**Hand-over after the customer visit: crawler for large pipes**

The customer inspects and repairs welds inside penstocks and process ducts. Today people go in with hand tools. They want a pipe inspection crawler robot that drives along the pipe and holds a heavy inspection or welding head at the wall. They expect to take two a year.

What they need:

- Level steel pipes of 1,000 to 1,800 mm bore. It goes in through an end ring 950 mm wide, without its tool.
- A tool of 240 kg, with its centre up to 150 mm ahead of the mounting face and 40 mm off the pipe's axis. The tool must reach every clock position and make a full turn in 40 s or less.
- Their tool adapters have four M10 screws, on a 192 mm circle or on a 136 mm circle.
- Travel at 2.5 m/min, up to 25 m into the pipe, over weld beads 4 mm high.
- Some ducts are thin, so no single place of contact may press the wall with more than 6 kN.
- 150 kg without the tool, because of the hoist at the pipe end.
- 48 V on board. The pipes are rusty, and water drips and gets hosed about, so they ask for IP65.
- The operator stays outside and has to see the tool and the wall ahead.
- If power fails, it must stay where it is with its tool, and nobody may have to climb in to fetch it.

Our side: a small special-machine builder with cutting, machining, sheet metal, welding and printing in house, and the usual outside suppliers for castings, forgings, mouldings, gears, springs, plating, electronics and catalogue drives.

**Design reasoning**

## What the overhang does to the wall

The tool weighs 240 × 9.81 = 2,354 N. My robot comes out at about 172 kg, so 4.04 kN has to be carried in all. The tool hangs well ahead of whatever stands on the wall. In a 1,000 mm pipe its centre lies 770 mm ahead of the front end of the contact, and the contact is 588 mm long. The ceiling must therefore push down with 2,354 × 770 / 588 = 3.08 kN. The floor bears 7.1 kN.

| Legs round the pipe | Force on each lowest contact | Result |
|---|---|---|
| 3 | 7.1 kN, with one leg or two at the bottom | over 6 kN |
| 4 | 7.1 / (2 cos 45°) = 5.0 kN | little left for weld beads and driving pull |
| 6 | 7.1 / (2 cos 30°) = 4.1 kN | chosen |

All six legs start at one station. One wheel per leg would give no length of contact to resist the tipping, and a second ring of wheels would need twelve legs. Each leg therefore carries a track with 588 mm between its pulleys.

## Keeping a track flat from 1,000 to 1,800 mm

A single arm would tilt its track by 40° over this range. Each leg is therefore a parallelogram: a front bar and a rear frame, both 686 mm between pivots, with a carrier that stays parallel to the pipe. The legs swing from 4.6° to 80.6°, which fits bores of 840 to 2,080 mm. The folded robot passes the 950 mm ring.

## Spreading force

At 1,000 mm the leg stands at 11.4° and the actuator has a lever of 129 mm. It must push with 4.1 × 686 × cos 11.4° / 129 = 21.4 kN.

| Actuator | At this load | Result |
|---|---|---|
| Air, 10 bar | piston of 165 mm | no room between the legs |
| Screw | holds a fixed radius | cannot yield on a 4 mm bead |
| Oil, 250 bar | piston of 40 mm gives 31.4 kN | chosen, stroke 260 mm |

In a 1,000 mm pipe, 250 bar gives 6.0 kN on the wall. At 1,800 mm it would give 16.6 kN. A relief valve for each circuit is therefore set for the pipe to 5 kN: about 208 bar at 1,000 mm and 75 bar at 1,800 mm. A fixed stop lets no valve be set above 208 bar, where the cylinder still pushes with 26.1 kN. Neighbouring legs share a circuit, so the robot stands on three points. A small accumulator on each circuit lets a track rise over a bead.

## The bar that is pulled off its axis

The cylinder's pin lies 46 mm behind the front bar's axis. I size the leg for more pressure than the relief valves' stop allows: fully folded at 250 bar, the cylinders' rating.

- The pin at the bar's root then pushes across the bar with 1.98 kN. At the cylinder's lug this gives 1.98 × 650 = 1,287 N m, or 191 MPa in a tube of 50 × 4.5 mm.
- A pull of about 35 kN adds 55 MPa, which makes 246 MPa. Stainless 304 yields at 205 MPa and S355 at 355 MPa, so the bar is S355, galvanised after welding.
- If only the track's rear pulley bears, I estimate 277 MPa at the hose slots. The notches there and at the lug's weld must still be worked out.

All six bars pull on the spider, the ring plate that carries their roots. I estimate 290 MPa there. 6061 yields at 240 MPa, so spider and spine are 7075-T6.

## Tracks

The belt is flat and the pipe is round, so the belt bears on its two edges. Eight ball bearings run there, beside the belt's teeth. If a bead puts 5 kN on one pair, each bearing takes 2.5 of its 3.1 kN static rating. At the 6 kN allowed on the wall it would take 3.0, which is still within the rating.

The gear motor gives 25 N m at 13 rpm. A 17 to 28 tooth chain drive makes this about 40 N m at a pulley of 62.4 mm pitch radius: 640 N of pull per track and about 3 m/min. Six tracks pull 3.8 kN. I expect the robot to need about 1 kN to roll.

## Turning the tool

A load 40 mm off the axis needs 2,354 × 0.04 = 94 N m. The axis is rated at 120 N m, through a strain wave reducer of 160 to 1. It turns 185° each way at 12°/s. The reducer's bearing lies about 56 mm behind the mounting face, so the tool tilts it with 2,354 × 0.206 = 485 N m, and it takes 580 N m. A spring brake of 2 N m on the motor shaft holds the tool: 2 × 160 = 320 N m against 94.

## Pieces for two robots a year

Twelve legs a year pay for no moulds or dies. Nearly everything I make is cut from stock, bent, welded or printed.

| Pieces | Material | Process and what it asks |
|---|---|---|
| Spider; spine | 7075-T6 | milled from plate; turned from thick tube, with milled flats |
| Housing, covers, spindle, tool flange | 6061-T6 | turned; the spindle's seal track and spigot are cut in one chucking |
| Root and oil blocks | 6061-T6 | milled; the root blocks' pivots are reamed in line |
| Front bar, its bosses and lug | S355 | sawn, turned, milled, welded; the bosses' bores are reamed after welding |
| Rear frame | 304 | sawn tube, a turned boss and laser-cut plates, welded |
| Carrier | 5052-H32 | laser-cut; tongues locate the plates for welding |
| Track side plates | 6061-T6 | laser-cut, pocketed on the router |
| Pulley halves; axles, roller shafts | 6061-T6; 7075-T6 | turned; pulley teeth milled |
| Front bars' and carriers' pivot pins; rear frames' root pins and cylinders' pins | 17-4PH stainless, bought aged; 420 stainless | turned |
| Cowl | PA12 | printed |

Bought: cylinders, gear motors, belts, chains, bearings, bushes, reducer, roll motor, brakes, encoder, drives, camera, lamps, seals and connectors.

## Lines in and out

The controller, pump and valves stay outside the pipe. A 30 m tether brings 48 V on 6 mm² cores, and loses 3.1 V at 18 A. It also brings 24 V, data, the stop line and the brake release. The hose bundle is 30 m long too. Track cables run up inside a rear tube, and the cylinder's two hoses inside the front bar. The tool's lead turns with the spindle inside a thin liner, so it does not rub on the motor shaft. A camera looks forward, and three legs carry lamps.

## Assembly and service

The roll drive is built into its housing first, then housing, spider and spine are screwed together. Root blocks with their cylinders follow, then rear frames, front bars, carriers and finished tracks. A track comes off by four screws and two plugs, once its cable is drawn out of the duct. The electronics slide out with the rear cover. Tether and hoses unplug by hand.

## Check against the brief

| Target | Verdict |
|---|---|
| 1,000 to 1,800 mm bore, 950 mm ring | met: 840 to 2,080 mm |
| 240 kg tool | to be tested: 4.1 kN needed per lower leg at 1,000 mm, 5 kN allowed by the relief valve |
| Every clock position, full turn in 40 s | met: 370° in all, 30 s a turn |
| M10 patterns | met: four M10 threads on each circle |
| 2.5 m/min | met: about 3 m/min at rated motor speed |
| 25 m reach | to be tested: tether and hose bundle have 30 m each, but their drag along the pipe is still to be measured |
| 4 mm beads | to be tested |
| 6 kN on the wall | **missed** at the motors' peak: 5 kN set, and at 1,800 mm the track's pull can add 0.8 kN at rated torque, but 1.3 kN at the peak of 65 N m, which makes 6.3 kN. The drivers must cap the torque, or the valves be set lower there; the rest is to be tested |
| 150 kg | **missed**: body 42.5 + six legs at 21.4 + lamp parts 1.5 = 172 kg. It must be hoisted without its tracks, whose motors and belts alone weigh 26 kg, and get them on a cradle at the pipe's mouth, if the buyer has room for one |
| 48 V | met for the drives and the tool; lamps, camera, logic and the roll brake take 24 V from the same tether, which the buyer must still be asked about |
| IP65 | to be tested on body and bought units; the tracks are open and drain, but their motors' brakes are drawn open-framed and must be enclosed |
| Operator's view | to be tested with the tool on: if it hides the wall, a second camera is needed |
| Power failure | **missed** with the tool on, the rest to be tested: valves shut and the legs stay braced; a battery opens the track brakes and a rope pulls the robot back to the end ring, which it passes only folded and without its tool; how the tool comes off and the legs fold there, without power or anyone climbing in, must be worked out |

Weak spots I must still settle or prove:

- The relief valves are set by hand for each pipe. The controller keeps to the same limits, by stroke and pressure, if one is set too high. Should it fail too, 208 bar at 1,800 mm gives 13.8 kN, so a lock on the setting must be added.
- The upper legs hold the overhang, so the tool goes on after bracing and comes off before folding. The controller folds no upper leg while the pressures show a tool. The braced robot's flange faces away from the end ring: how the tool gets past the robot to it has yet to be solved.
- Folded at 250 bar, the pins at the front bars' roots reach 560 MPa by a simple sum, and 420 stainless yields at 600 MPa. With only the rear pulley bearing, the rear frame pushes with 21 kN instead of 4, the pull at the root grows from 35 to 52 kN, and that sum would pass this yield: 560 × 52 / 35 = 832 MPa. The pivot pins are therefore 17-4PH stainless, aged to yield at 1,000 MPa, and the relief valves' fixed stop at 208 bar brings the sum down to 832 × 208 / 250 = 692 MPa, for less force in pipes under 1,000 mm.
- In that same case the spider has no reserve at 250 bar, and the carriers' side plates have little, so the pressure can't be raised. The stop takes 17% off the loads, but at 208 bar this case must be worked out anew, and what still lacks reserve made thicker.

## Not yet fit to hoist or brace

The cradle, the tool's fitting and removal, and the folding without power are not yet in the model that follows. All three hold up its release, as does the sum for the rear pulley.

design.py (build123d, millimetres) builds the pieces and their assembly, and ends with product, the parts list, where each made piece names the folder of its shop programs. Its other words: bodies: what moves as one, the first standing still; joins: how the copies of a body hold; joints: a tree, each at 0 in the pose drawn; stops: copies that meet at the end of a range; loops: pins that close a linkage; couples: gears, screws, belts and cables; rolls: how it runs on the floor; cables: drawn only; order: each copy with the way it comes from, and how far; show: about six seconds of the product at work; stands: false if it is held, hung or bolted down; mounted: what a wall, door or bench holds; along: threaded on before the wire is fixed; carries: the load of its use; yearly: how many are made in a year; spec: the ratings, loads, sizes and flows of such a product; drives: what moves each axis; tools: tool points with their payload. Part 1 of 4:

FILE: design.py
"""Six-legged pipe crawler: parallelogram legs spread by cylinders, a track on each leg, and a rolling tool flange."""

import math
from functools import cache

from build123d import *


# ---------------------------------------------------------------- Layout
# The pipe's axis is y and the flange looks toward -y. A leg is laid out in its own plane:
# u along the pipe, v out from the axis, w across the leg (the track motor is on +w).
AXIS_Z = 897.1  # the lowest track motors reach z = 0
LEG_COUNT = 6
FIRST_LEG = 30  # degrees from the top
LIT_LEGS = (2, 4, 6)
LEG_ANGLE = 68
LEG_LENGTH = 686
FRONT_ROOT = (-74, 180)
REAR_ROOT = (201, 127)
ROD_ROOT = (144, 118)  # the cylinder keeps a lever of 95 with the leg folded, and its barrel then clears the tie bar
LUG_AT = (650, -46)  # the cylinder's pin, along and behind the front bar

# ---------------------------------------------------------------- Fits and threads
PITCH = {3: 0.5, 4: 0.7, 5: 0.8, 6: 1, 8: 1.25, 10: 1.5, 12: 1.75, 16: 2}
CORE = {3: 2.5, 4: 3.3, 5: 4.2, 6: 5, 8: 6.8, 10: 8.5, 12: 10.2, 16: 14}
CLEAR = {3: 3.4, 4: 4.5, 5: 5.5, 6: 6.6, 8: 9, 10: 11}
LEAD_IN = 0.5
SLIP = 0.06  # off a spigot's diameter
TIGHT = 0.02  # off the seat of a bearing's outer ring: N7
WELD_GAP = 0.2  # on a hole that a welded piece passes
DOWEL_D, DOWEL_L, DOWEL_PLAY = 8, 16, 0.1  # ISO 2338: half of it is pressed in

# ---------------------------------------------------------------- Pivots
PIN_BORE, PIN_D = 16, 15.95
PIN_HEAD_D, PIN_HEAD_H, PIN_HEAD_FLATS = 24, 7, 21
PIN_THREAD, PIN_THREAD_L, PIN_DRAW, PIN_RELIEF_D, PIN_RELIEF_W = 12, 20, 0.2, 9.4, 4  # DIN 76 relief
CLIP_GROOVE_D, CLIP_GROOVE_W, CLIP_COLLAR, CLIP_PLAY = 15.2, 1.1, 2.5, 0.8  # DIN 471 for 16
CLIP_HEAD_D, CLIP_HEAD_H = 22, 2.5
BUSH_OD, BUSH_L, BUSH_FLANGE_D, BUSH_FLANGE = 18, 12, 24, 1
END_PLAY = 0.5  # at each flange
BOSS_D, TIP_BOSS_L, ROOT_BOSS_L = 30, 106, 89
EYE_T, EYE_TONGUE_W, EYE_TONGUE_TO = 10, 27, 34  # a flat eye, welded into a slot in the tube

# ---------------------------------------------------------------- Front bar and rear frame
BAR_D, BAR_OVER = 50, 22
BAR_WALL = 4.5  # precision tube, EN 10305
BAR_VENT_D, BAR_VENT_AT = 8, 410
BAR_SLOT, BAR_SLOTS_AT = (44, 20), (90, 520)  # hose ways
BAR_SLOTS = ((BAR_SLOTS_AT[0], (0, -1, 0)), (BAR_SLOTS_AT[1], (0, 0, 1)), (BAR_SLOTS_AT[1], (0, 0, -1)))  # along, side
GROMMET_T, GROMMET_LIP = 1, 2
LUG_W, LUG_R, LUG_GAP, LUG_FLOOR = 40, 16, 21, 29
LUG_HEEL, LUG_SLOPE = LEG_LENGTH - LUG_AT[0], 45  # the foot runs on to the tip pivot, and a gusset backs each ear
LUG_WRAP = 40  # degrees round the bar each way; the foot's edges stand square on it, for their fillet welds
TUBE_D, TUBE_W = 25, 40
TUBE_WALL, TUBE_FROM, TUBE_END, TUBE_SLIT_R = 2, 17, 9.5, 3
TUBE_SLOT, TUBE_SLOTS_AT = (40, 10), (90, 630)  # cable ways
TIE_T, TIE_AT, TIE_L = 8, 50, 108
TIE_BEHIND, TIE_FOOT = 25, 16  # the rung lies across the backs of the tubes, on two saddles
WEB_FROM, WEB_TO, WEB_T, WEB_BEHIND = 375, 660, 2, 8
WEB_W = round(2 * (TUBE_W - math.sqrt((TUBE_D / 2) ** 2 - WEB_BEHIND**2)), 1)
LAMP_D, LAMP_FROM, LAMP_TO, LAMP_CAP, LAMP_OUT = 24, 72, 658, 14, 27
LAMP_SCREWS_AT, LAMP_SEAT, LAMP_THREAD = (135, 585), 11, 8
SLEEVE_D, SLEEVE_WALL, SLEEVE_L = 7, 1, 30

# ---------------------------------------------------------------- Cylinder
CYL_TUBE, CYL_FRONT = 46, 392
CYL_BORE, CYL_ROD, CYL_BAR, PISTON_FROM, PISTON_L = 40, 20, 250, 62, 26
RELIEF_BAR = 208  # the fixed stop of the relief valves on the power pack
CYL_CLOSED, CYL_STROKE = 439, 260  # the piston's ends stop the leg at 4.6 and 80.6 degrees, in bores of 840 and 2,080 mm
CYL_EYE_D, CYL_EYE_W, CYL_NECK = 32, 20, 20
CYL_BASE_D, CYL_SHOULDER = 36, 34  # the base tapers, to clear the front bar
CYL_PORT_AT, CYL_SENSOR_AT, CYL_PORT_OUT, CYL_PORT_ANGLE = 42, 28, 28, 50  # in the grooves between barrel and front bar
CYL_PIPE_D, CYL_PIPE_OUT, CYL_PIPE_TO, CYL_PIPE_ANGLE = 6, 26.5, 370, 130  # it takes the folding oil from the base to the gland

# ---------------------------------------------------------------- Root block
FLAT_V = 84  # the spine's flats, from the axis
BLOCK_FROM, BLOCK_TO, BLOCK_W, BLOCK_FLOOR, BLOCK_FILLET = 104, 243, 88, 17, 6.5
ROD_EAR_R, ROD_GRIP, ROD_SLOT_W, ROD_SLOT_FROM, ROD_SLOT_TO, ROD_SLOT_R, ROD_HEAD_ROOM = 17, 52, 21, 121, 190, 5.5, 26
FORK_R, FORK_EAR, FORK_DEEP, FORK_GAP, FORK_FROM, FORK_SLOPES = 15, 7, 16, EYE_T + 2 * END_PLAY, 12, (10, 30)  # of an ear's rear and front flank
ROOT_GRIP = FORK_GAP + 2 * FORK_EAR
BLOCK_RIB = REAR_ROOT[1] - FLAT_V - FORK_DEEP  # from the rod's ear to the forks, the block is as deep as the frame's eyes allow
FORK_SLOT_R = 5
CHANNEL_FROM, CHANNEL_R, CHANNEL_W = 178, 10.5, 2 * TUBE_W - ROOT_GRIP  # the barrel's bed
BLOCK_SCREWS_AT, BLOCK_SCREWS_W, BLOCK_DOWEL_AT = (113, 233), 34, 112  # ahead of the rod's ear and behind the forks: folded, the frame pushes or pulls with 21 kN
TONGUE_AT, TONGUE_W, TONGUE_H = ROD_ROOT[0], 36, 5

# ---------------------------------------------------------------- Carrier
CARRIER_L, CARRIER_T, CARRIER_V = 490, 4, 850
CARRIER_IN = TIP_BOSS_L + 2 * (BUSH_FLANGE + END_PLAY)
CARRIER_OUT = CARRIER_IN + 2 * CARRIER_T
CHEEK_TOP, CHEEK_NOSE, CHEEK_LOBE_R, CHEEK_FILLET, CHEEK_HOLE = 860, 845, 22, 6, 16.2
CHEEK_WINDOW = ((310, 838), (468, 838), (450, 792))
TAB_W, TAB_R, TAB_TOP = 52, 16, 930
RIB_TOP, RIB_W, RIB_L = 868, 8, 330  # along each cheek's edge, between its tabs
BASE_TONGUE_L, BASE_TONGUES_FROM, BASE_TONGUE_PITCH, BASE_TONGUE_COUNT = 36, 110, 85, 4  # they show in the cheeks' slots, and are welded there
BASE_TONGUES_AT = [BASE_TONGUES_FROM + BASE_TONGUE_PITCH * k for k in range(BASE_TONGUE_COUNT)]
BASE_BIG_D, BASE_BIG_AT, BASE_SMALL_D, BASE_SMALL_AT, BASE_SMALL_W = 52, (100, 290, 390), 18, (38, 452), 26

# ---------------------------------------------------------------- Track
TRACK_V, IDLER_U = 928, -40
BELT_PITCH, BELT_TEETH, BELT_W, BELT_R, BELT_LAND_R = 14, 112, 96, 70, 61
BELT_TOOTH_H, BELT_TOOTH_R, BELT_TOOTH_W = 6.05, 4.6, 74  # HTD 14M; the teeth are milled off at both edges, where the rollers run
PULLEY_TEETH, PULLEY_D, PULLEY_GAP_H, PULLEY_GAP_R, PULLEY_TIP_R = 28, 122, 6.4, 4.85, 1.5  # HTD 14M groove, ISO 13050
TRACK_L = (BELT_TEETH - PULLEY_TEETH) * BELT_PITCH / 2
DRIVE_U = IDLER_U + TRACK_L
RIM_BORE, RIM_FROM, RIM_TO, DISH_AT = 104, 19, 48, 22.5
PULLEY_HUB_D, PULLEY_SPIGOT_D, PULLEY_SPIGOT_L, PULLEY_LIP_D, PULLEY_PCD = 66, 46, 2, 36, 56
AXLE_D, AXLE_END_D, AXLE_COLLAR_D, AXLE_COLLAR_L = 20, 19.8, 25, 13.6
BEARING_AT = 7  # from the track's middle plane: the collar leaves 0.4 for the tolerance of the disc between the halves
TRACK_BEARING_OD, TRACK_BEARING_W = 42, 12  # 6004
PLATE_T, PLATE_R, PLATE_IN = 5, 63, 98
PLATE_POCKET_DEEP, PLATE_POCKET_R, PLATE_POCKET_ACROSS = 3.5, 10.5, (-52, 25)  # in the inner faces, clear of the rollers' shafts
MOTOR_PLATE_POCKETS, CABLE_PLATE_POCKETS = ((42, 80), (125, 190), (335, 480)), ((42, 80), (125, 190), (230, 480))  # from the idler's axle
TENON_D, TENON_L, END_THREAD, END_THREAD_L = 12, 4, 8, 20  # the ends of axles and posts
TENSION_TRAVEL = 10  # both axles lie in slots: cam washers push the drive axle out to tighten the chain, then the idler's for the belt
CAM_D, CAM_T, CAM_BORE, CAM_PIN_D, CAM_PINS = 32, 2, 8.4, 3, 22  # it lies flush in the plate, and takes a pin spanner
AXLE_TENON_L = PLATE_T - CAM_T - 0.5  # it ends below the cam's bed in thin sheet too, so the axle's screw clamps cam and plate to its shoulder
POST_D, POST_V, POSTS_AT = 16, 918, (62, 462)
FOOT_W, FOOT_TONGUE_W, FOOT_LEAD = 40, 20, 2  # the side plates stand on the carrier's base, behind its tabs
SHIM_SIZE, SHIM_T = 30, (CARRIER_IN - PLATE_IN) / 2 - PLATE_T
ROLLER_COUNT, ROLLER_PITCH, ROLLER_AT = 4, 105, 38  # pairs of ball bearings, level with the pulleys
ROLLER_BORE, ROLLER_D, ROLLER_W = 12, 32, 10  # 6201, 3.1 kN static
ROLLER_SHAFT_D, ROLLER_TENON_D, ROLLER_WAIST_D, ROLLER_WAIST_L = 16, 10, 10, 18  # the chain passes at the waist
ROLLERS = [(ROLLER_PITCH * (k + 1), (PULLEY_D - ROLLER_D) / 2) for k in range(ROLLER_COUNT)]
PILOT_PLAY = 0.3  # on a laser-cut hole that takes a spigot
SHOULDER_PLAY = 0.1  # at each end of what lies between the side plates without a screw
CHAIN_PITCH, CHAIN_LINKS, CHAIN_ROLLER, CHAIN_PLATE_H, CHAIN_IN, CHAIN_OUT = 9.525, 86, 6.35, 8.2, 5.72, 11  # ISO 606 06B-1
BIG_TEETH, SMALL_TEETH, SPROCKET_T, SPROCKET_SEAT_R, SPROCKET_TIP = 28, 17, 5, 3.3, 3.4
CHAIN_CENTRES = 301.8  # as set when new: the chain is taut at 302
MOTOR_U = DRIVE_U - CHAIN_CENTRES
MOTOR_PILOT_D, MOTOR_FACE, MOTOR_PCD, MOTOR_SHAFT_D = 62, 20, 76, 14
MOTOR_BODY, MOTOR_BODY_R, MOTOR_RIBS, MOTOR_RIB_T = 72, 18, (26, 38), 8  # heights are from the flange's seat
MOTOR_BOX_AT, MOTOR_BOX = (38, -48, 24), (32, 34, 22)  # its two sockets take the track's cable and the cylinder's stroke sensor
MOTOR_POD_AT, MOTOR_POD_D, MOTOR_POD_L = (62, -15, 54), 26, 42  # the driver
RELEASE_D, RELEASE_REACH, RELEASE_AT = 6, 80, 65  # the lever that opens the motor's brake by hand
TRACK_CABLE_U = 170
DUCT_D, DUCT_TENON_D, DUCT_BORE, TRACK_CABLE_D = 22, 20, 17, 6  # it takes the cable across the track, ahead of the chain, and lets an M12 plug pass

# ---------------------------------------------------------------- Body; _Y is a station along the pipe
SPIDER_Y, SPIDER_T, SPIDER_FLAT, SPIDER_EAR_V, SPIDER_BORE, SPIDER_FILLET = -56, 36, 142, 202, 156, 6.5
SPIDER_GUSSET_R = 18  # at the outer root of each ear
SPIDER_GAP = ROOT_BOSS_L + 2 * (BUSH_FLANGE + END_PLAY)
BODY_FLANGE_D, BODY_PCD, SPIGOT_L = 226, 200, 12
ORING_CORD, ORING_GROOVE_W, ORING_GROOVE_H = 3, 4, 2.4
FACE_CORD, FACE_SEAT_W, FACE_SEAT_H = 2, 2.7, 1.5  # an O-ring in the mouth of a bore
SPINE_END_Y, SPINE_FLANGE_T, SPINE_WAIST_D, SPINE_BORE, SPINE_HEX_Y, SPINE_HEX_D = 258, 12, 150, 140, BLOCK_FROM, 190
SPINE_FILLET = 15  # the waist runs out into the flange, which bends with the spider
COVER_D, COVER_T, COVER_SEAT_D, COVER_PCD, SOCKET_PCD, EYE_THREAD = 186, 10, 142, 168, 104, 16
SOCKET_THREAD, TETHER_THREAD, FINE_PITCH, TETHER_ANGLE, TETHER_D = 16, 25, 1.5, 270, 16
TETHER_SOCKET_H, TETHER_NUT, TETHER_ELBOW, TETHER_ARM = 22, (23, 1, 10), 50, 55  # M23 connector; its nut's thread, pitch and length
TRAY_T, TRAY_W, TRAY_L, TRAY_UP, TRAY_NECK, TRAY_NECK_L, TRAY_FOOT, TRAY_BEND_R = 4, 116, 226, 10, 56, 30, 26, 6
TRAY_SCREWS = (18, 27)
BOARD_L, BOARD_W, BOARD_T, BOARD_HOLES, BOARDS_AT, STANDOFF_H = 92, 100, 1.6, (84, 92), (81, 177), 8
OUTLETS_AT, OUTLETS_OUT, INLET_AT, INLETS_OUT, OUTLET_H = (-20, -2, 16, 34), 17, -38, 15, 11  # the boards' connectors
MODULE_SIZE, MODULE_SCREWS, MODULE_FOOT = (72, 78, 28), 62, 6

# ---------------------------------------------------------------- Oil block, one for each pair of legs, on the back of the spider
OIL_V, OIL_SIZE, OIL_SCREWS = 135, (48, 40, 54), ((-16, -13), (16, -13))
GALLERY_D, GALLERIES = 4, ((-9, 33), (9, 11))  # spreading, folding: where the supply comes in, and the height
HOSE_PORT, UNIT_PORT = (10, 1, 9), (14, 1.5, 12)  # thread, pitch, depth
ACCUMULATOR_D, ACCUMULATOR_L = 64, 80
BANJO_D, BANJO_W, BANJO_ROOM, BANJO_LEAN = 17, 12, (14, 5), 50
LEG_HOSE_D, LEG_TAIL, SUPPLY_HOSE_D, SUPPLY_TAIL = 5, 26, 8, 34  # a tail is the rigid length from the fitting's axis
HOSE_BORE = 2
COUPLING_L, COUPLING_THREAD, COUPLING_NUT, COUPLING_ELBOW = 30, (16, 2, 14), (21, 12, 20), 47  # ISO 15171-2; the nut's diameter, thread and length

# ---------------------------------------------------------------- Roll drive; _Z is measured forward from the reducer's seat
SEAT_Y = -182
HOUSING_D, HOUSING_FRONT_T, HOUSING_WAIST_D, HOUSING_REAR_T, HOUSING_ROOM_D = 190, 18, 130, 19, 100
HOUSING_L = SPIDER_Y - SPIDER_T - SEAT_Y
STATOR_D, STATOR_L, STATOR_Z, STATOR_BORE, STATOR_TURNS, ROTOR_D, ROTOR_BORE = 70, 18, -59, 51, 5, 49.8, 35
END_PLATE_D, END_PLATE_T, END_PLATE_SPIGOT, END_PLATE_PCD, END_PLATE_LIP, LEAD_HOLE_D, LEAD_HOLE_R = 130, 8, 4, 116, 25, 8, 44
END_PLATE_Z = -HOUSING_L - SPIGOT_L
ROTOR_BEARING = (17, 30, 7)  # 6903
ROTOR_SEAT_D = ROTOR_BEARING[1] + 0.02  # G7: the reducer locates the shaft, and this outer ring slides against a wave washer
WAVE_OD, WAVE_ID, WAVE_T, WAVE_HIGH = 29.6, 24.7, 0.4, 1.5  # 2.6 high when free
ROTOR_FLOAT = 0.3  # between the outer ring and the end plate's lip; the washer lies between the ring and the brake
END_PLATE_FLOOR = WAVE_HIGH + ROTOR_BEARING[2] + ROTOR_FLOAT - END_PLATE_T
BRAKE_D, BRAKE_L, BRAKE_PCD, BRAKE_BORE, BRAKE_ROOM, BRAKE_HUB_AT, BRAKE_HUB_L = 76, 37, 66, 15, 26, 5, 14
BRAKE_Z = END_PLATE_Z - END_PLATE_T
ENCODER_D, ENCODER_L, ENCODER_SCREWS = 50, 18, 42
SHAFT_FLANGE_D, SHAFT_FLANGE_T, SHAFT_RECESS, SHAFT_NECK_D, SHAFT_STEP_D, SHAFT_BORE = 60, 6, 3, 37, 20, 9
LINER_D, LINER_WALL, LINER_OUT = 8, 0.5, 3  # it turns with the spindle, and keeps the tool's lead off the rotor shaft
SEAL_D, SEAL_OD, SEAL_W = 100, 120, 12
SEAL_COVER_Z, SEAL_NOSE_D, SEAL_NOSE_Z = 20, 150, 37
SPINDLE_D, SPINDLE_HUB_L, SPINDLE_L, SPINDLE_BORE, SPINDLE_SEAT, SPINDLE_WEB = 164, 14, 26, 50, 9, (2, 6)
SPINDLE_DOWEL, SPINDLE_DOWEL_ANGLE = (5, 12), 15
TOOL_PORT, TOOL_PORT_ANGLE, TOOL_PORT_Z, TOOL_PORT_FLAT, TOOL_WAY_D = (8, 1, 7), 165, 20, 81.5, 5  # the tool's socket, behind the flange
FLANGE_D, FLANGE_T = 220, 12
FLANGE_SPIGOT_D, FLANGE_SPIGOT_L = 90, 4
FLANGE_INNER_PCD, FLANGE_OUTER_PCD, FLANGE_SCREW_ANGLE, FLANGE_TOOL_ANGLE = 136, 192, 40, 10
INDEX_T, INDEX_IN, INDEX_OUT, INDEX_FROM, INDEX_TO, INDEX_SCREW_R, INDEX_SCREWS = 5, 88, 115, 77, 146, 99, (88, 118)
INDEX_LUGS = ((84, 126, 22), (94, 156, 22), (112, 137, 22), (138, 140, 30))  # angle, reach, width
INDEX_WEB, INDEX_BLEND = 123, 4  # the web joins the last two lugs
RING_R, RING_ROD, RING_OPEN = 218, 10, 60  # a fender, not a handle: its free ends bear 50 N
SPOKE_T, SPOKE_W, SPOKE_IN, SPOKE_FOOT, SPOKE_PAD, SPOKE_SCREWS = 8, 16, 77, (20, 40), (28, 26), (86, 12)
PAD_HOLE_D, PAD_HOLES = 5, (200, 6)
SPOKE_ANGLES = (-90, -20)
SHIELD_BORE, SHIELD_T, SHIELD_PCD, SHIELD_SCREWS, SHIELD_CORNER = 192, 3, 210, 4, 24
SHIELD_OUTLINE = ((188, 0), (182, 92), (132, 156), (52, 214), (10, 214), (4, 194), (-20, 194), (-28, 210), (-104, 202), (-154, 108), (-168, 22), (-170, -82), (-120, -140), (-48, -198), (52, -186), (132, -140))
SHIELD_Z = HOUSING_REAR_T - HOUSING_L
COWL_WALL, COWL_POST_L, COWL_GAP = 3, 80, 0.5
COWL_SECTIONS = ((-72, (176, 184, 186, 188, 190, 168, 156, 166, 166, 182, 178, 172)),  # z, and the radius at every 30 degrees
                 (-40, (166, 172, 172, 170, 168, 154, 148, 156, 156, 172, 166, 162)),
                 (-8, (146, 156, 152, 144, 140, 134, 132, 138, 140, 156, 148, 142)),
                 (18, (120, 134, 128, 120, 118, 118, 118, 120, 122, 134, 124, 120)))
COWL_BULGES = (((-116, 116), 0, (58, 58), 28, -6), ((-126, -42), 8, (62, 88), 18, 20), ((-42, -148), -20, (140, 52), 22, -10), ((110, 126), -43, (160, 42), 20, -34))  # middle, turn, size, corner, top
COWL_BULGE_R, COWL_NOTCH, COWL_CABLE_WAY = 12, (110, 114), (12, 172)  # the notch's width and floor; the way's width and angle
CAMERA_UP, CAMERA_D, CAMERA_L, CAMERA_LENS_D, CAMERA_LENS_L, CAMERA_SCREWS, CAMERA_CABLE_D = 150, 58, 40, 46, 14, 36, 9
HOOD_W, HOOD_TOP, HOOD_FOOT, HOOD_L, HOOD_T, HOOD_R, HOOD_EDGE_R, HOOD_SCREWS_UP = 104, 193, 134, 44, 13, 36, 5, 144


# ---------------------------------------------------------------- Geometry
def polar(r, angle, centre=(0, 0)):
    return centre[0] + r * math.cos(math.radians(angle)), centre[1] + r * math.sin(math.radians(angle))


def lug_point(angle):
    return polar(LUG_AT[1], angle + 90, polar(LUG_AT[0], angle, FRONT_ROOT))


def cylinder_length(angle):
    return math.dist(lug_point(angle), ROD_ROOT)


FRONT_TIP = polar(LEG_LENGTH, LEG_ANGLE, FRONT_ROOT)
REAR_TIP = polar(LEG_LENGTH, LEG_ANGLE, REAR_ROOT)
LUG_PIN = lug_point(LEG_ANGLE)
CYL_ANGLE = math.degrees(math.atan2(LUG_PIN[1] - ROD_ROOT[1], LUG_PIN[0] - ROD_ROOT[0]))
UP = (Align.CENTER, Align.CENTER, Align.MIN)
DOWN = (Align.CENTER, Align.CENTER, Align.MAX)
FLIP = Rot(180, 0, 0)


def drilled_depth(d, depth, pitch=None):
    return depth + 2 * (pitch or PITCH[d])


def tapped(d, depth):
    """A blind tapped hole at the current locations."""
    Hole(d / 2, depth)
    Hole(CORE[d] / 2, drilled_depth(d, depth))


def port(d, pitch, depth):
    """A blind fine thread at the current locations."""
    Hole(d / 2, depth)
    Hole((d - pitch) / 2, drilled_depth(d, depth, pitch))


def dowel_seat(d, length):
    """A reamed hole for half of a dowel, at the current locations."""
    Hole(d / 2, length / 2)
    Hole((d - 0.3) / 2, length / 2 + 1)


def turned(*steps):
    """Revolves a half section, given as corners (diameter, z) or (diameter, z, chamfer), about z."""
    with BuildSketch(Plane.XZ, mode=Mode.PRIVATE) as section:
        with BuildLine():
            Polyline(*[(s[0] / 2, s[1]) for s in steps], close=True)
        make_face()
        for d, z, size in [s for s in steps if len(s) == 3]:
            chamfer(section.vertices().sort_by_distance((d / 2, z, 0))[0], size)
    revolve(section.sketch.faces(), axis=Axis.Z)


def oring_groove(d, z):
    """The corners of an O-ring's groove about z in a spigot of diameter d, with z rising."""
    floor = d - 2 * ORING_GROOVE_H
    return [(d - SLIP, z - ORING_GROOVE_W / 2), (floor, z - ORING_GROOVE_W / 2), (floor, z + ORING_GROOVE_W / 2), (d - SLIP, z + ORING_GROOVE_W / 2)]


def face_seat(d, z, way):
    """The corners of an O-ring's seat round a spigot of diameter d, from the face at z into the bore."""
    return [(d + 2 * FACE_SEAT_W, z), (d + 2 * FACE_SEAT_W, z + way * FACE_SEAT_H)]


def pitch_radius(teeth):
    return CHAIN_PITCH / (2 * math.sin(math.pi / teeth))


def sprocket_outline(teeth):
    """A roller's seat lies on +x."""
    r, step = pitch_radius(teeth), 360 / teeth
    with BuildSketch(mode=Mode.PRIVATE) as outline:
        with BuildLine():
            for k in range(teeth):
                a, seat = k * step, polar(r, k * step)
                left, right = polar(SPROCKET_SEAT_R, a - 120, seat), polar(SPROCKET_SEAT_R, a + 120, seat)
                tips = [polar(r + SPROCKET_TIP, a + step * f) for f in (-0.45, 0.45, 0.55)]
                Line(tips[0], left)
                ThreePointArc(left, polar(r - SPROCKET_SEAT_R, a), right)
                Polyline(right, tips[1], tips[2])
        make_face()
    return outline.sketch


# ---------------------------------------------------------------- Strain wave unit, size 32
REDUCER_OD = 147  # flange diameter
REDUCER_FT = 11  # flange thickness
REDUCER_PCD = 132  # flange bolt circle
REDUCER_N = 12  # flange screws
REDUCER_HOLE = 5.5  # flange screw holes
REDUCER_BODY = 115  # body diameter below and above the flange, h7 below
REDUCER_DEPTH = 32.5  # body below the seat
REDUCER_OUTZ = 25  # output face above the seat
REDUCER_L = 65.5  # length of the hollow shaft, which is the length over all
REDUCER_BORE = 36  # free bore for cables
REDUCER_SHAFT = 44  # shaft diameter at the output
REDUCER_OUTD = 97  # output face diameter
REDUCER_PILOT = (60, 6)  # H7 recess in the output face, and its depth
REDUCER_OPCD = 72  # output bolt circle
REDUCER_ON = 12  # output threads
REDUCER_OM = 5  # output thread
REDUCER_IND = 54  # input end diameter, h7
REDUCER_IPCD = 45  # input bolt circle
REDUCER_IM = 4  # input threads, six, for a pulley or rotor


# ---------------------------------------------------------------- Legs
def make_front_bar():
    with BuildPart() as bar:
        with BuildSketch(Plane.YZ.offset(-BAR_OVER)):
            Circle(BAR_D / 2)
            Circle(BAR_D / 2 - BAR_WALL, mode=Mode.SUBTRACT)
        extrude(amount=LEG_LENGTH + 2 * BAR_OVER)
        with BuildSketch():
            with Locations((0, 0), (LEG_LENGTH, 0)):
                Circle((BOSS_D + WELD_GAP) / 2)
        extrude(amount=BAR_D, both=True, mode=Mode.SUBTRACT)
        for x, side in BAR_SLOTS:
            with BuildSketch(Plane(origin=(x, 0, 0), x_dir=(1, 0, 0), z_dir=side)):
                SlotOverall(*BAR_SLOT)
            extrude(amount=BAR_D, mode=Mode.SUBTRACT)
        with Locations(Location((BAR_VENT_AT, BAR_D / 2, 0), (-90, 0, 0))):
            Hole(BAR_VENT_D / 2, BAR_D / 4)
    return bar.part


def boss(length):
    with BuildPart() as sleeve:
        Cylinder(BOSS_D / 2, length)
        Hole(BUSH_OD / 2)  # H7 for the bushes
        chamfer(sleeve.edges().filter_by(GeomType.CIRCLE), LEAD_IN)
    return sleeve.part


def make_tip_boss():
    return boss(TIP_BOSS_L)


def make_front_tip_boss():
    return boss(TIP_BOSS_L)


def make_root_boss():
    return boss(ROOT_BOSS_L)


def make_frame_eye():
    with BuildPart() as eye:
        with BuildSketch():
            Circle(BOSS_D / 2)
            Rectangle(EYE_TONGUE_TO, EYE_TONGUE_W, align=(Align.MIN, Align.CENTER))
            Circle(BUSH_OD / 2, mode=Mode.SUBTRACT)  # H7 for the bush
        extrude(amount=EYE_T)
    return eye.part


def lug_side(top):
    """The cylinder lug from the side, up to this height over its pin."""
    x, y = polar(LUG_R, LUG_SLOPE - 90)
    with BuildSketch(mode=Mode.PRIVATE) as side:
        Circle(LUG_R)
        Polygon((-LUG_R, 0), (x, y), (LUG_HEEL, y + (LUG_HEEL - x) * math.tan(math.radians(LUG_SLOPE))), (LUG_HEEL, top), (-LUG_R, top), align=None)
    return side.sketch


def make_cylinder_lug():
    """The pin is on z, and the front bar runs along x above it."""
    bar = (-LUG_AT[1], 0)
    with BuildPart() as lug:
        extrude(lug_side(bar[0]), amount=LUG_W / 2, both=True)
        with BuildSketch(Plane.YZ):
            Polygon(bar, *[polar(2 * BAR_D, 180 + side * LUG_WRAP, bar) for side in (-1, 1)], align=None)
            with Locations(bar):
                Circle(BAR_D / 2, mode=Mode.SUBTRACT)
        extrude(amount=2 * LUG_HEEL, both=True, mode=Mode.INTERSECT)  # saddle
        with Locations((0, -LUG_AT[1] - LUG_FLOOR, 0)):
            Box(4 * LUG_HEEL, 4 * LUG_R, LUG_GAP, align=(Align.CENTER, Align.MAX, Align.CENTER), mode=Mode.SUBTRACT)
        Hole(PIN_BORE / 2)
    return lug.part


def make_rear_tube():
    with BuildPart() as tube:
        with BuildSketch(Plane.YZ.offset(TUBE_FROM)):
            Circle(TUBE_D / 2)
            Circle(TUBE_D / 2 - TUBE_WALL, mode=Mode.SUBTRACT)
        extrude(amount=LEG_LENGTH - TUBE_END - TUBE_FROM)
        with Locations((LEG_LENGTH, 0, 0)):
            Cylinder(BOSS_D / 2, 2 * TUBE_D, mode=Mode.SUBTRACT)  # coped to the boss
        with BuildSketch(Plane.XZ):
            with Locations(*[(x, 0) for x in TUBE_SLOTS_AT]):
                SlotOverall(*TUBE_SLOT)
        extrude(amount=TUBE_D, mode=Mode.SUBTRACT)
        with BuildSketch(Plane.XZ):
            RectangleRounded(EYE_TONGUE_TO + TUBE_SLIT_R, EYE_T + WELD_GAP, TUBE_SLIT_R, align=(Align.MIN, Align.CENTER))  # slit for the eye
            with Locations(*[(x, 0) for x in LAMP_SCREWS_AT]):
                Circle((SLEEVE_D + WELD_GAP) / 2)
        extrude(amount=TUBE_D, both=True, mode=Mode.SUBTRACT)
    return tube.part


def make_tie_bar():
    """A straight rung; the axes of the tubes that it is welded to cross y = 0."""
    with BuildPart() as bar:
        with BuildSketch():
            with Locations((0, -TIE_BEHIND)):
                SlotOverall(TIE_L, TIE_T)
                with GridLocations(2 * TUBE_W, 0, 2, 1):
                    Rectangle(TIE_FOOT, TIE_BEHIND, align=(Align.CENTER, Align.MIN))
            with GridLocations(2 * TUBE_W, 0, 2, 1):
                Circle(TUBE_D / 2, mode=Mode.SUBTRACT)
        extrude(amount=TIE_T)
    return bar.part


def make_web_plate():
    with BuildPart() as web:
        with BuildSketch() as flat:
            Rectangle(WEB_TO - WEB_FROM, WEB_W, align=(Align.MIN, Align.CENTER))
            fillet(flat.vertices(), 2)
        extrude(amount=WEB_T)
    return web.part


def make_lamp_sleeve():
    """It is welded across a rear tube, so that a lamp's screw draws up on solid metal."""
    with BuildPart() as sleeve:
        Cylinder(SLEEVE_D / 2, SLEEVE_L, align=UP)
        Hole(SLEEVE_D / 2 - SLEEVE_WALL)
    return sleeve.part


ROD_PIN, FORK_PIN = [(u - TONGUE_AT, v - FLAT_V) for u, v in (ROD_ROOT, REAR_ROOT)]
BLOCK_HOLES = [(u - TONGUE_AT, side * BLOCK_SCREWS_W) for u in BLOCK_SCREWS_AT for side in (1, -1)]


def block_side(whole):
    """The root block from the side: a fork's ear, and with it the base, the rod's ear and the rib between them."""
    rear, front = polar(FORK_R, FORK_SLOPES[0]), polar(FORK_R, 180 - FORK_SLOPES[1])
    drop = FORK_PIN[1] - FORK_FROM
    rear_foot, front_foot = [(x + side * (y + drop) * math.tan(math.radians(slope)), -drop) for (x, y), side, slope in zip((rear, front), (1, -1), FORK_SLOPES)]
    with BuildSketch(mode=Mode.PRIVATE) as side:
        with Locations(FORK_PIN):
            Circle(FORK_R)
            Polygon(rear_foot, rear, front, front_foot, align=None)
        if whole:
            with Locations(ROD_PIN):
                Circle(ROD_EAR_R)
            Rectangle(2 * ROD_EAR_R, ROD_PIN[1], align=(Align.CENTER, Align.MIN))
            Rectangle(FORK_PIN[0], BLOCK_RIB, align=Align.MIN)
            with Locations((BLOCK_FROM - TONGUE_AT, 0)):
                Rectangle(BLOCK_TO - BLOCK_FROM, BLOCK_FLOOR, align=Align.MIN)
            fillet([v for v in side.vertices() if round(v.Y, 2) in (BLOCK_FLOOR, BLOCK_RIB) and BLOCK_FROM + 1 < v.X + TONGUE_AT < BLOCK_TO - 1], BLOCK_FILLET)
    return side.sketch


def make_root_block():
    """Drawn in the leg's plane, about the seat under the rod's pin. The folded barrel lies in the channel between the frame's two forks."""
    tall = 2 * (FORK_PIN[1] + FORK_R)
    with BuildPart() as block:
        extrude(block_side(True), amount=BLOCK_W / 2, both=True)
        extrude(block_side(False), amount=TUBE_W + ROOT_GRIP / 2, both=True)
        Box(TONGUE_W - 2 * SLIP, TONGUE_H, BLOCK_W, align=(Align.CENTER, Align.MAX, Align.CENTER))
        with BuildSketch(Plane.XZ.offset(-BLOCK_FLOOR)):
            with Locations((CHANNEL_FROM - TONGUE_AT, 0)):
                RectangleRounded(tall, CHANNEL_W, CHANNEL_R, align=(Align.MIN, Align.CENTER))
        extrude(amount=-tall, mode=Mode.SUBTRACT)
        with BuildSketch(Plane.XZ.offset(-BLOCK_RIB)):
            with Locations(*[(ROD_EAR_R + BLOCK_FILLET, side * TUBE_W) for side in (1, -1)]):
                RectangleRounded(tall, FORK_GAP, FORK_SLOT_R, align=(Align.MIN, Align.CENTER))
        extrude(amount=-tall, mode=Mode.SUBTRACT)
        with BuildSketch(Plane.XZ):
            with Locations((ROD_SLOT_FROM - TONGUE_AT, 0)):
                RectangleRounded(ROD_SLOT_TO - ROD_SLOT_FROM, ROD_SLOT_W, ROD_SLOT_R, align=(Align.MIN, Align.CENTER))
            with Locations((BLOCK_DOWEL_AT - TONGUE_AT - DOWEL_D, 0)):
                SlotCenterToCenter(2 * DOWEL_D + 1, DOWEL_D + DOWEL_PLAY)
            with Locations(*BLOCK_HOLES):
                Circle(CLEAR[8] / 2)
        extrude(amount=tall, both=True, mode=Mode.SUBTRACT)
        with Locations(ROD_PIN, FORK_PIN):
            Hole(PIN_BORE / 2)
        with Locations(Pos(*ROD_PIN, BLOCK_W / 2), Pos(*ROD_PIN, -BLOCK_W / 2) * FLIP):
            Hole(ROD_HEAD_ROOM / 2, (BLOCK_W - ROD_GRIP) / 2)
    return block.part


def make_pivot_pin():
    """The head bears on z = 0; the washer and nut draw the cheeks up to the shoulder."""
    shoulder = PIN_DRAW - CARRIER_OUT
    with BuildPart() as pin:
        turned((0, PIN_HEAD_H), (PIN_HEAD_D, PIN_HEAD_H, 1), (PIN_HEAD_D, 0), (PIN_D, 0), (PIN_D, shoulder, 0.8), (PIN_RELIEF_D, shoulder),
               (PIN_RELIEF_D, shoulder - PIN_RELIEF_W), (PIN_THREAD, shoulder - PIN_RELIEF_W), (PIN_THREAD, shoulder - PIN_THREAD_L, 1.2), (0, shoulder - PIN_THREAD_L))
        with Locations((PIN_HEAD_FLATS, 0, 0), (-PIN_HEAD_FLATS, 0, 0)):
            Box(PIN_HEAD_FLATS, PIN_HEAD_D, PIN_HEAD_H, align=UP, mode=Mode.SUBTRACT)  # spanner flats
    return pin.part


def clip_pin(grip):
    groove = -grip - CLIP_PLAY
    end = groove - CLIP_GROOVE_W - CLIP_COLLAR
    with BuildPart() as pin:
        turned((0, CLIP_HEAD_H), (CLIP_HEAD_D, CLIP_HEAD_H, LEAD_IN), (CLIP_HEAD_D, 0), (PIN_D, 0), (PIN_D, groove), (CLIP_GROOVE_D, groove), (CLIP_GROOVE_D, groove - CLIP_GROOVE_W),
               (PIN_D, groove - CLIP_GROOVE_W), (PIN_D, end, 0.8), (0, end))
    return pin.part


def make_root_pin():
    return clip_pin(ROOT_GRIP)


def make_rod_pin():
    return clip_pin(ROD_GRIP)


def make_lug_pin():
    return clip_pin(LUG_W)


def make_carrier_cheek():
    """The origin is at the front end of the base's inner face."""
    front, rear = [(u, v - CARRIER_V) for u, v in (FRONT_TIP, REAR_TIP)]
    top, nose = CHEEK_TOP - CARRIER_V, CHEEK_NOSE - CARRIER_V
    with BuildPart() as cheek:
        with BuildSketch() as flat:
            with BuildLine():
                Polyline((0, nose), (0, top), (CARRIER_L, top), (CARRIER_L, nose))
                CenterArc(rear, CHEEK_LOBE_R, -102, 92)
                Line((CARRIER_L, nose), polar(CHEEK_LOBE_R, -10, rear))
                Line(polar(CHEEK_LOBE_R, -102, rear), (0, nose))
            make_face()
            with Locations(front):
                Circle(CHEEK_LOBE_R)
            with Locations(*[(u, (TAB_TOP - CARRIER_V - TAB_R + top) / 2) for u in POSTS_AT]):
                Rectangle(TAB_W, TAB_TOP - CARRIER_V - TAB_R - top)
            with Locations(*[(u, TAB_TOP - CARRIER_V - 1.5 * TAB_R) for u in POSTS_AT]):
                RectangleRounded(TAB_W, 3 * TAB_R, TAB_R)
            with Locations((POSTS_AT[0], top)):
                Rectangle(POSTS_AT[1] - POSTS_AT[0], RIB_TOP - CHEEK_TOP, align=Align.MIN)
            with Locations(*[(u, CARRIER_T / 2) for u in BASE_TONGUES_AT]):
                Rectangle(BASE_TONGUE_L + PILOT_PLAY, CARRIER_T + PILOT_PLAY, mode=Mode.SUBTRACT)
            with BuildSketch(mode=Mode.SUBTRACT) as window:
                Polygon(*[(u, v - CARRIER_V) for u, v in CHEEK_WINDOW[::-1]], align=None)
                fillet(window.vertices(), CHEEK_FILLET)
            with Locations(front, rear):
                Circle(CHEEK_HOLE / 2, mode=Mode.SUBTRACT)
            with Locations(*[(u, POST_V - CARRIER_V) for u in POSTS_AT]):
                Circle(CLEAR[8] / 2, mode=Mode.SUBTRACT)
        extrude(amount=CARRIER_T)
    return cheek.part


def make_cheek_rib():
    with BuildPart() as rib:
        with BuildSketch() as flat:
            Rectangle(RIB_L, RIB_W, align=(Align.CENTER, Align.MIN))
            chamfer(flat.vertices().group_by(Axis.Y)[-1], RIB_W / 2)
        extrude(amount=CARRIER_T)
    return rib.part


def make_carrier_base():
    with BuildPart() as base:
        with BuildSketch():
            Rectangle(CARRIER_L, CARRIER_IN, align=(Align.MIN, Align.CENTER))
            with Locations(*[(u, 0) for u in BASE_TONGUES_AT]):
                Rectangle(BASE_TONGUE_L, CARRIER_OUT)
            with Locations(*[(u, 0) for u in BASE_BIG_AT]):
                Circle(BASE_BIG_D / 2, mode=Mode.SUBTRACT)
            with Locations(*[(u, side * BASE_SMALL_W) for u in BASE_SMALL_AT for side in (1, -1)]):
                Circle(BASE_SMALL_D / 2, mode=Mode.SUBTRACT)
            with Locations(*[(u, side * CARRIER_IN / 2) for u in POSTS_AT for side in (1, -1)]):
                Rectangle(FOOT_TONGUE_W + PILOT_PLAY, CARRIER_IN - PLATE_IN + 2 * PILOT_PLAY, mode=Mode.SUBTRACT)  # notches for the track's feet
        extrude(amount=CARRIER_T)
    return base.part


# ---------------------------------------------------------------- Tracks
def plate_outline(motor):
    """A side plate with its holes; the origin is on the idler's axle."""
    sole = CARRIER_V + CARRIER_T - TRACK_V
    with BuildSketch() as flat:
        with Locations((TRACK_L / 2, 0)):
            SlotCenterToCenter(TRACK_L, 2 * PLATE_R)
        with Locations(*[(u - IDLER_U, sole) for u in POSTS_AT]):
            Rectangle(FOOT_W, PLATE_R, align=(Align.CENTER, Align.MIN))
            Rectangle(FOOT_TONGUE_W, 2 * CARRIER_T)
        chamfer(flat.vertices().group_by(Axis.Y)[0], FOOT_LEAD)
        with Locations((0, 0), (TRACK_L, 0)):
            SlotCenterToCenter(TENSION_TRAVEL, TENON_D + PILOT_PLAY, mode=Mode.SUBTRACT)
        with Locations(*[(u - IDLER_U, POST_V - TRACK_V) for u in POSTS_AT]):
            Circle((TENON_D + PILOT_PLAY) / 2, mode=Mode.SUBTRACT)
        with Locations(*ROLLERS):
            Circle((ROLLER_TENON_D + PILOT_PLAY) / 2, mode=Mode.SUBTRACT)
        if motor:
            with Locations((MOTOR_U - IDLER_U, 0)):
                Circle((MOTOR_PILOT_D + PILOT_PLAY) / 2, mode=Mode.SUBTRACT)
                with PolarLocations(MOTOR_PCD / 2, 4):
                    Circle(CLEAR[5] / 2, mode=Mode.SUBTRACT)
        with Locations((TRACK_CABLE_U - IDLER_U, 0)):
            Circle((DUCT_TENON_D + PILOT_PLAY) / 2, mode=Mode.SUBTRACT)
    return flat.sketch

def side_plate(motor):
    with BuildPart() as plate:
        extrude(plate_outline(motor), amount=PLATE_T)
        low, high = PLATE_POCKET_ACROSS
        with BuildSketch(Plane.XY.offset(0 if motor else PLATE_T)):
            for start, end in MOTOR_PLATE_POCKETS if motor else CABLE_PLATE_POCKETS:
                with Locations((start, low)):
                    RectangleRounded(end - start, high - low, PLATE_POCKET_R, align=Align.MIN)
        extrude(amount=PLATE_POCKET_DEEP, both=True, mode=Mode.SUBTRACT)
        with BuildSketch(Plane.XY.offset(PLATE_T if motor else 0)):
            with Locations((0, 0), (TRACK_L, 0)):
                SlotCenterToCenter(TENSION_TRAVEL, CAM_D + PILOT_PLAY, 90)
        extrude(amount=CAM_T, both=True, mode=Mode.SUBTRACT)  # beds of the cam washers
    return plate.part


def make_motor_plate():
    return side_plate(True)


def make_cable_plate():
    return side_plate(False)


def make_cam_washer():
    """Half a turn in its bed moves an axle's end through its whole travel."""
    with BuildPart() as cam:
        with BuildSketch():
            Circle(CAM_D / 2)
            with Locations((0, -TENSION_TRAVEL / 2)):
                Circle(CAM_BORE / 2, mode=Mode.SUBTRACT)
            with GridLocations(CAM_PINS, 0, 2, 1):
                Circle(CAM_PIN_D / 2, mode=Mode.SUBTRACT)
        extrude(amount=CAM_T)
    return cam.part


PULLEY_GAP_AT = PULLEY_D / 2 - PULLEY_GAP_H + PULLEY_GAP_R


def make_pulley_half():
    """z = 0 is the track's middle plane. The other half is turned a quarter, so that all four screws clamp the disc between them."""
    seat, floor = SPROCKET_T / 2, BEARING_AT + TRACK_BEARING_W
    with BuildPart() as half:
        turned((TRACK_BEARING_OD - TIGHT, seat - PULLEY_SPIGOT_L, LEAD_IN), (PULLEY_SPIGOT_D - SLIP, seat - PULLEY_SPIGOT_L, LEAD_IN), (PULLEY_SPIGOT_D - SLIP, seat), (PULLEY_HUB_D, seat, LEAD_IN), (PULLEY_HUB_D, RIM_FROM),
               (PULLEY_D, RIM_FROM, LEAD_IN), (PULLEY_D, RIM_TO, LEAD_IN), (RIM_BORE, RIM_TO, LEAD_IN), (RIM_BORE, DISH_AT), (PULLEY_LIP_D, DISH_AT), (PULLEY_LIP_D, floor), (TRACK_BEARING_OD - TIGHT, floor))
        with BuildSketch() as teeth:
            Circle(PULLEY_D / 2)
            with PolarLocations(PULLEY_GAP_AT, PULLEY_TEETH):
                Circle(PULLEY_GAP_R, mode=Mode.SUBTRACT)
            fillet([v for v in teeth.vertices() if math.hypot(v.X, v.Y) > PULLEY_D / 2 - 0.01], PULLEY_TIP_R)
        extrude(amount=RIM_TO, mode=Mode.INTERSECT)
        with PolarLocations(PULLEY_PCD / 2, 2):
            Hole(CLEAR[5] / 2)
        with PolarLocations(PULLEY_PCD / 2, 2, 90):
            Hole(5 / 2)  # M5
    return half.part


def middle_disc(outline):
    with BuildPart() as disc:
        extrude(outline, amount=SPROCKET_T)
        Hole(PULLEY_SPIGOT_D / 2)
        with PolarLocations(PULLEY_PCD / 2, 4):
            Hole(CLEAR[5] / 2)
    return disc.part


def make_drive_sprocket():
    return middle_disc(sprocket_outline(BIG_TEETH))


def make_idler_disc():
    with BuildSketch() as outline:
        Circle(PULLEY_HUB_D / 2 + 2)
    return middle_disc(outline.sketch)


def cross_bar(tenon, *middle):
    """It spans the side plates, with a tenon and a thread at each end; middle is half of its section between them."""
    end = PLATE_IN / 2 + tenon
    half = [*middle, (TENON_D, PLATE_IN / 2), (TENON_D, end, LEAD_IN), (0, end)]
    with BuildPart() as bar:
        turned(*half, *[(d, -z, *rest) for d, z, *rest in half[::-1]])
        with Locations((0, 0, end), Pos(0, 0, -end) * FLIP):
            tapped(END_THREAD, END_THREAD_L)
    return bar.part


def make_axle():
    collar, seat = AXLE_COLLAR_L / 2, BEARING_AT + TRACK_BEARING_W + 1
    return cross_bar(AXLE_TENON_L, (AXLE_COLLAR_D, collar), (AXLE_D, collar), (AXLE_D, seat), (AXLE_END_D, seat + 1), (AXLE_END_D, PLATE_IN / 2, 0.3))  # k6 under the bearings


def make_post():
    return cross_bar(TENON_L, (POST_D, PLATE_IN / 2))


def make_roller_shaft():
    """A bearing is pressed onto each end, and its tenons lie flush in the two side plates."""
    shoulder, end = PLATE_IN / 2 - SHOULDER_PLAY, PLATE_IN / 2 + PLATE_T
    half = [(ROLLER_WAIST_D, ROLLER_WAIST_L / 2), (ROLLER_SHAFT_D, ROLLER_WAIST_L / 2), (ROLLER_SHAFT_D, ROLLER_AT), (ROLLER_BORE, ROLLER_AT),  # k6 under the bearings
            (ROLLER_BORE, shoulder, 0.3), (ROLLER_TENON_D, shoulder), (ROLLER_TENON_D, end, LEAD_IN), (0, end)]
    with BuildPart() as shaft:
        turned(*half, *[(d, -z, *rest) for d, z, *rest in half[::-1]])
    return shaft.part


def make_cable_duct():
    """Its tenons lie in the two side plates."""
    shoulder, end = PLATE_IN / 2 - SHOULDER_PLAY, PLATE_IN / 2 + PLATE_T
    half = [(DUCT_D, shoulder), (DUCT_TENON_D, shoulder), (DUCT_TENON_D, end, 0.3), (DUCT_BORE, end, LEAD_IN)]
    with BuildPart() as duct:
        turned(*half, *[(d, -z, *rest) for d, z, *rest in half[::-1]])
    return duct.part


# ---------------------------------------------------------------- Body; z points forward, y up
LEG_ANGLES = [90 - FIRST_LEG - 360 / LEG_COUNT * k for k in range(LEG_COUNT)]
GAP_ANGLES = [a - 180 / LEG_COUNT for a in LEG_ANGLES]
OIL_ANGLES = GAP_ANGLES[::2]
OIL_HOLES = [polar(x, a + 90, polar(OIL_V + y, a)) for a in OIL_ANGLES for x, y in OIL_SCREWS]
BODY_DOWEL = polar(BODY_PCD / 2, 90)  # it clocks the spine's pivots to the spider's
SPOKE_HOLES = [polar(side * SPOKE_SCREWS[1], a + 90, polar(SPOKE_SCREWS[0], a)) for a in SPOKE_ANGLES for side in (1, -1)]
CAMERA_SOCKET = 150
POWER_ANGLES = [a % 360 for a in LEG_ANGLES]  # 48 V
AUXILIARY_ANGLES = [GAP_ANGLES[n - 1] % 360 for n in LIT_LEGS] + [CAMERA_SOCKET]  # 24 V
SOCKET_ANGLES = POWER_ANGLES + AUXILIARY_ANGLES
SPINE_L, SPINE_GROOVE_D = SPINE_END_Y - SPIDER_Y, 2 * (FLAT_V - TONGUE_H - 1)
TAP_DEEP = {5: 13, 6: 15, 8: 15}


def make_spider():
    ear = (CARRIER_OUT - SPIDER_GAP) / 2
    with BuildPart() as spider:
        with BuildSketch() as plan:
            RegularPolygon(SPIDER_FLAT, LEG_COUNT, major_radius=False, rotation=FIRST_LEG)
            with PolarLocations(0, LEG_COUNT):
                with Locations((SPIDER_FLAT - 1, (SPIDER_GAP + ear) / 2), (SPIDER_FLAT - 1, -(SPIDER_GAP + ear) / 2)):
                    Rectangle(SPIDER_EAR_V - SPIDER_FLAT + 1, ear, align=(Align.MIN, Align.CENTER))
            for out, radius in (((SPIDER_FLAT, CARRIER_OUT / 2), SPIDER_GUSSET_R), ((SPIDER_FLAT, SPIDER_GAP / 2), SPIDER_FILLET), ((SPIDER_FLAT / math.cos(math.pi / LEG_COUNT), 0), SPIDER_FILLET)):
                fillet([v for v in plan.vertices() if abs(math.hypot(v.X, v.Y) - math.hypot(*out)) < 0.01], radius)
            fillet([v for v in plan.vertices() if math.hypot(v.X, v.Y) > SPIDER_EAR_V], 3)
        extrude(amount=SPIDER_T)
        Hole(SPIDER_BORE / 2)
        chamfer(spider.edges().filter_by(GeomType.CIRCLE).filter_by(lambda e: abs(e.radius - SPIDER_BORE / 2) < 0.01), 1)
        with PolarLocations(BODY_PCD / 2, LEG_COUNT):
            Hole(CLEAR[10] / 2)
        with Locations(*[Pos(x, y) * FLIP for x, y in OIL_HOLES]):
            tapped(5, TAP_DEEP[5])
        with Locations(Pos(*BODY_DOWEL) * FLIP):
            dowel_seat(DOWEL_D, DOWEL_L)
        with PolarLocations(FRONT_ROOT[1], LEG_COUNT):
            with Locations(Location((0, 0, SPIDER_Y - FRONT_ROOT[0]), (90, 0, 0))):
                Cylinder(PIN_BORE / 2, CARRIER_OUT, mode=Mode.SUBTRACT)
    return spider.part


def make_spine():
    """The flange seats on z = 0."""
    hexagon, groove = SPIDER_Y - SPINE_HEX_Y, SPIDER_Y - TONGUE_AT
    with BuildPart() as spine:
        turned((SPINE_BORE, SPIGOT_L + 2 - SPINE_L), (COVER_SEAT_D, SPIGOT_L + 2 - SPINE_L), (COVER_SEAT_D, -SPINE_L, 1),
               (SPINE_HEX_D, -SPINE_L, 1), (SPINE_HEX_D, groove - TONGUE_W / 2), (SPINE_GROOVE_D, groove - TONGUE_W / 2), (SPINE_GROOVE_D, groove + TONGUE_W / 2), (SPINE_HEX_D, groove + TONGUE_W / 2),
               (SPINE_HEX_D, hexagon), (SPINE_WAIST_D, hexagon), (SPINE_WAIST_D, -SPINE_FLANGE_T), (BODY_FLANGE_D, -SPINE_FLANGE_T), (BODY_FLANGE_D, 0, 1), (SPIDER_BORE - SLIP, 0),
               *oring_groove(SPIDER_BORE, SPIGOT_L / 2), (SPIDER_BORE - SLIP, SPIGOT_L, 1), (SPINE_BORE, SPIGOT_L, 1))
        fillet(spine.edges().filter_by(GeomType.CIRCLE).filter_by(lambda e: abs(e.radius - SPINE_WAIST_D / 2) < 0.01).sort_by(Axis.Z)[-1], SPINE_FILLET)
        with BuildSketch(Plane.XY.offset(hexagon)):
            Circle(BODY_FLANGE_D / 2)
            RegularPolygon(FLAT_V, LEG_COUNT, major_radius=False, rotation=FIRST_LEG, mode=Mode.SUBTRACT)
        extrude(amount=-SPINE_L, mode=Mode.SUBTRACT)
        with PolarLocations(BODY_PCD / 2, LEG_COUNT):
            Hole(CLEAR[10] / 2, SPINE_FLANGE_T)
        with Locations(BODY_DOWEL):
            Hole((DOWEL_D + DOWEL_PLAY) / 2, SPINE_FLANGE_T)
        with PolarLocations(FLAT_V, LEG_COUNT):
            with Locations(*[Location((0, w, groove - u), (0, 90, 0)) for u, w in BLOCK_HOLES]):
                tapped(8, TAP_DEEP[8])
            with Locations(Location((0, 0, SPIDER_Y - BLOCK_DOWEL_AT), (0, 90, 0))):
                dowel_seat(DOWEL_D, DOWEL_L)
        with Locations(*[Pos(*polar(COVER_PCD / 2, a), -SPINE_L) * FLIP for a in GAP_ANGLES]):
            tapped(6, TAP_DEEP[6])
    return spine.part


def make_rear_cover():
    """It seats on z = 0, with its spigot on +z."""
    with BuildPart() as cover:
        turned((0, -COVER_T), (COVER_D, -COVER_T, 2), (COVER_D, 0, LEAD_IN), (COVER_SEAT_D - SLIP, 0), *oring_groove(COVER_SEAT_D, SPIGOT_L / 2), (COVER_SEAT_D - SLIP, SPIGOT_L, 1), (0, SPIGOT_L))
        with Locations(Pos(0, 0, -COVER_T) * FLIP):
            CounterBoreHole(EYE_THREAD / 2, EYE_THREAD / 2 + FACE_SEAT_W, FACE_SEAT_H)
        with Locations(*[polar(SOCKET_PCD / 2, a) for a in SOCKET_ANGLES]):
            Hole(SOCKET_THREAD / 2)  # M16 x 1.5
        with Locations(polar(SOCKET_PCD / 2, TETHER_ANGLE)):
            Hole(TETHER_THREAD / 2)  # M25 x 1.5
        with Locations(*[polar(COVER_PCD / 2, a) for a in GAP_ANGLES]):
            Hole(CLEAR[6] / 2)
        with Locations(*[(side * TRAY_SCREWS[0], TRAY_SCREWS[1], SPIGOT_L) for side in (1, -1)]):
            tapped(5, TAP_DEEP[5])
    return cover.part


OIL_ENDS = [Location((side * OIL_SIZE[0] / 2, 0, z), (0, side * 90, 90 + side * BANJO_LEAN)) for side in (1, -1) for _, z in GALLERIES]  # a hose leaves along x, outward and to the rear
OIL_INLETS = [Location((x, OIL_SIZE[1] / 2, z), (-90, 0, -90)) for x, z in GALLERIES]  # a hose leaves along x, to the rear
ACCUMULATOR_SEAT = Pos(0, 0, OIL_SIZE[2])


def make_oil_block():
    """It stands on z = 0, with +y outward. Each gallery runs from end to end, and feeds a leg at each; the spreading one leads to the accumulator too."""
    long, deep, high = OIL_SIZE
    with BuildPart() as block:
        Box(long, deep, high, align=UP)
        with Locations(*OIL_ENDS):
            port(*HOSE_PORT)
            Hole(GALLERY_D / 2, long / 2 + 1)
        with Locations(*OIL_INLETS):
            port(*HOSE_PORT)
            Hole(GALLERY_D / 2, deep / 2 + GALLERY_D / 2 + 1)
        with Locations(ACCUMULATOR_SEAT):
            port(*UNIT_PORT)
            Hole(GALLERY_D / 2, high - GALLERIES[0][1] + GALLERY_D / 2 + 1)
        with Locations(*OIL_SCREWS):
            Hole(CLEAR[5] / 2)
    return block.part


BOARD_SCREWS = [(at + a * BOARD_HOLES[0] / 2, b * BOARD_HOLES[1] / 2) for at in BOARDS_AT for a in (1, -1) for b in (1, -1)]
MODULE_HOLES = [(at + a * MODULE_SCREWS / 2, 0) for at in BOARDS_AT for a in (1, -1)]


def make_tray():
    """It lies on z = 0 and runs along +x from its foot, whose seat is x = 0."""
    outer = TRAY_BEND_R + TRAY_T
    with BuildPart() as tray:
        with BuildSketch(Plane.XZ) as side:
            Polygon((0, 0), (TRAY_NECK_L, 0), (TRAY_NECK_L, TRAY_T), (TRAY_T, TRAY_T), (TRAY_T, TRAY_FOOT), (0, TRAY_FOOT), align=None)
            fillet(side.vertices().sort_by_distance((0, 0, 0))[0], outer)
            fillet(side.vertices().sort_by_distance((TRAY_T, TRAY_T, 0))[0], TRAY_BEND_R)
        extrude(amount=TRAY_NECK / 2, both=True)
        with BuildSketch():
            with Locations((TRAY_NECK_L, 0)):
                RectangleRounded(TRAY_L - TRAY_NECK_L, TRAY_W, 4, align=(Align.MIN, Align.CENTER))
            with Locations(*BOARD_SCREWS):
                Circle(3 / 2, mode=Mode.SUBTRACT)  # M3
            with Locations(*MODULE_HOLES):
                Circle(4 / 2, mode=Mode.SUBTRACT)  # M4
        extrude(amount=TRAY_T)
        with BuildSketch(Plane.YZ):
            with Locations(*[(side * TRAY_SCREWS[0], TRAY_SCREWS[1] - TRAY_UP) for side in (1, -1)]):
                Circle(CLEAR[5] / 2)
        extrude(amount=TRAY_T, mode=Mode.SUBTRACT)
    return tray.part


def bare_board():
    with BuildPart() as board:
        with BuildSketch():
            Rectangle(BOARD_L, BOARD_W)
            with GridLocations(*BOARD_HOLES, 2, 2):
                Circle(1.6, mode=Mode.SUBTRACT)
        extrude(amount=BOARD_T)
    return board.part


def make_fuse_board():
    return bare_board()
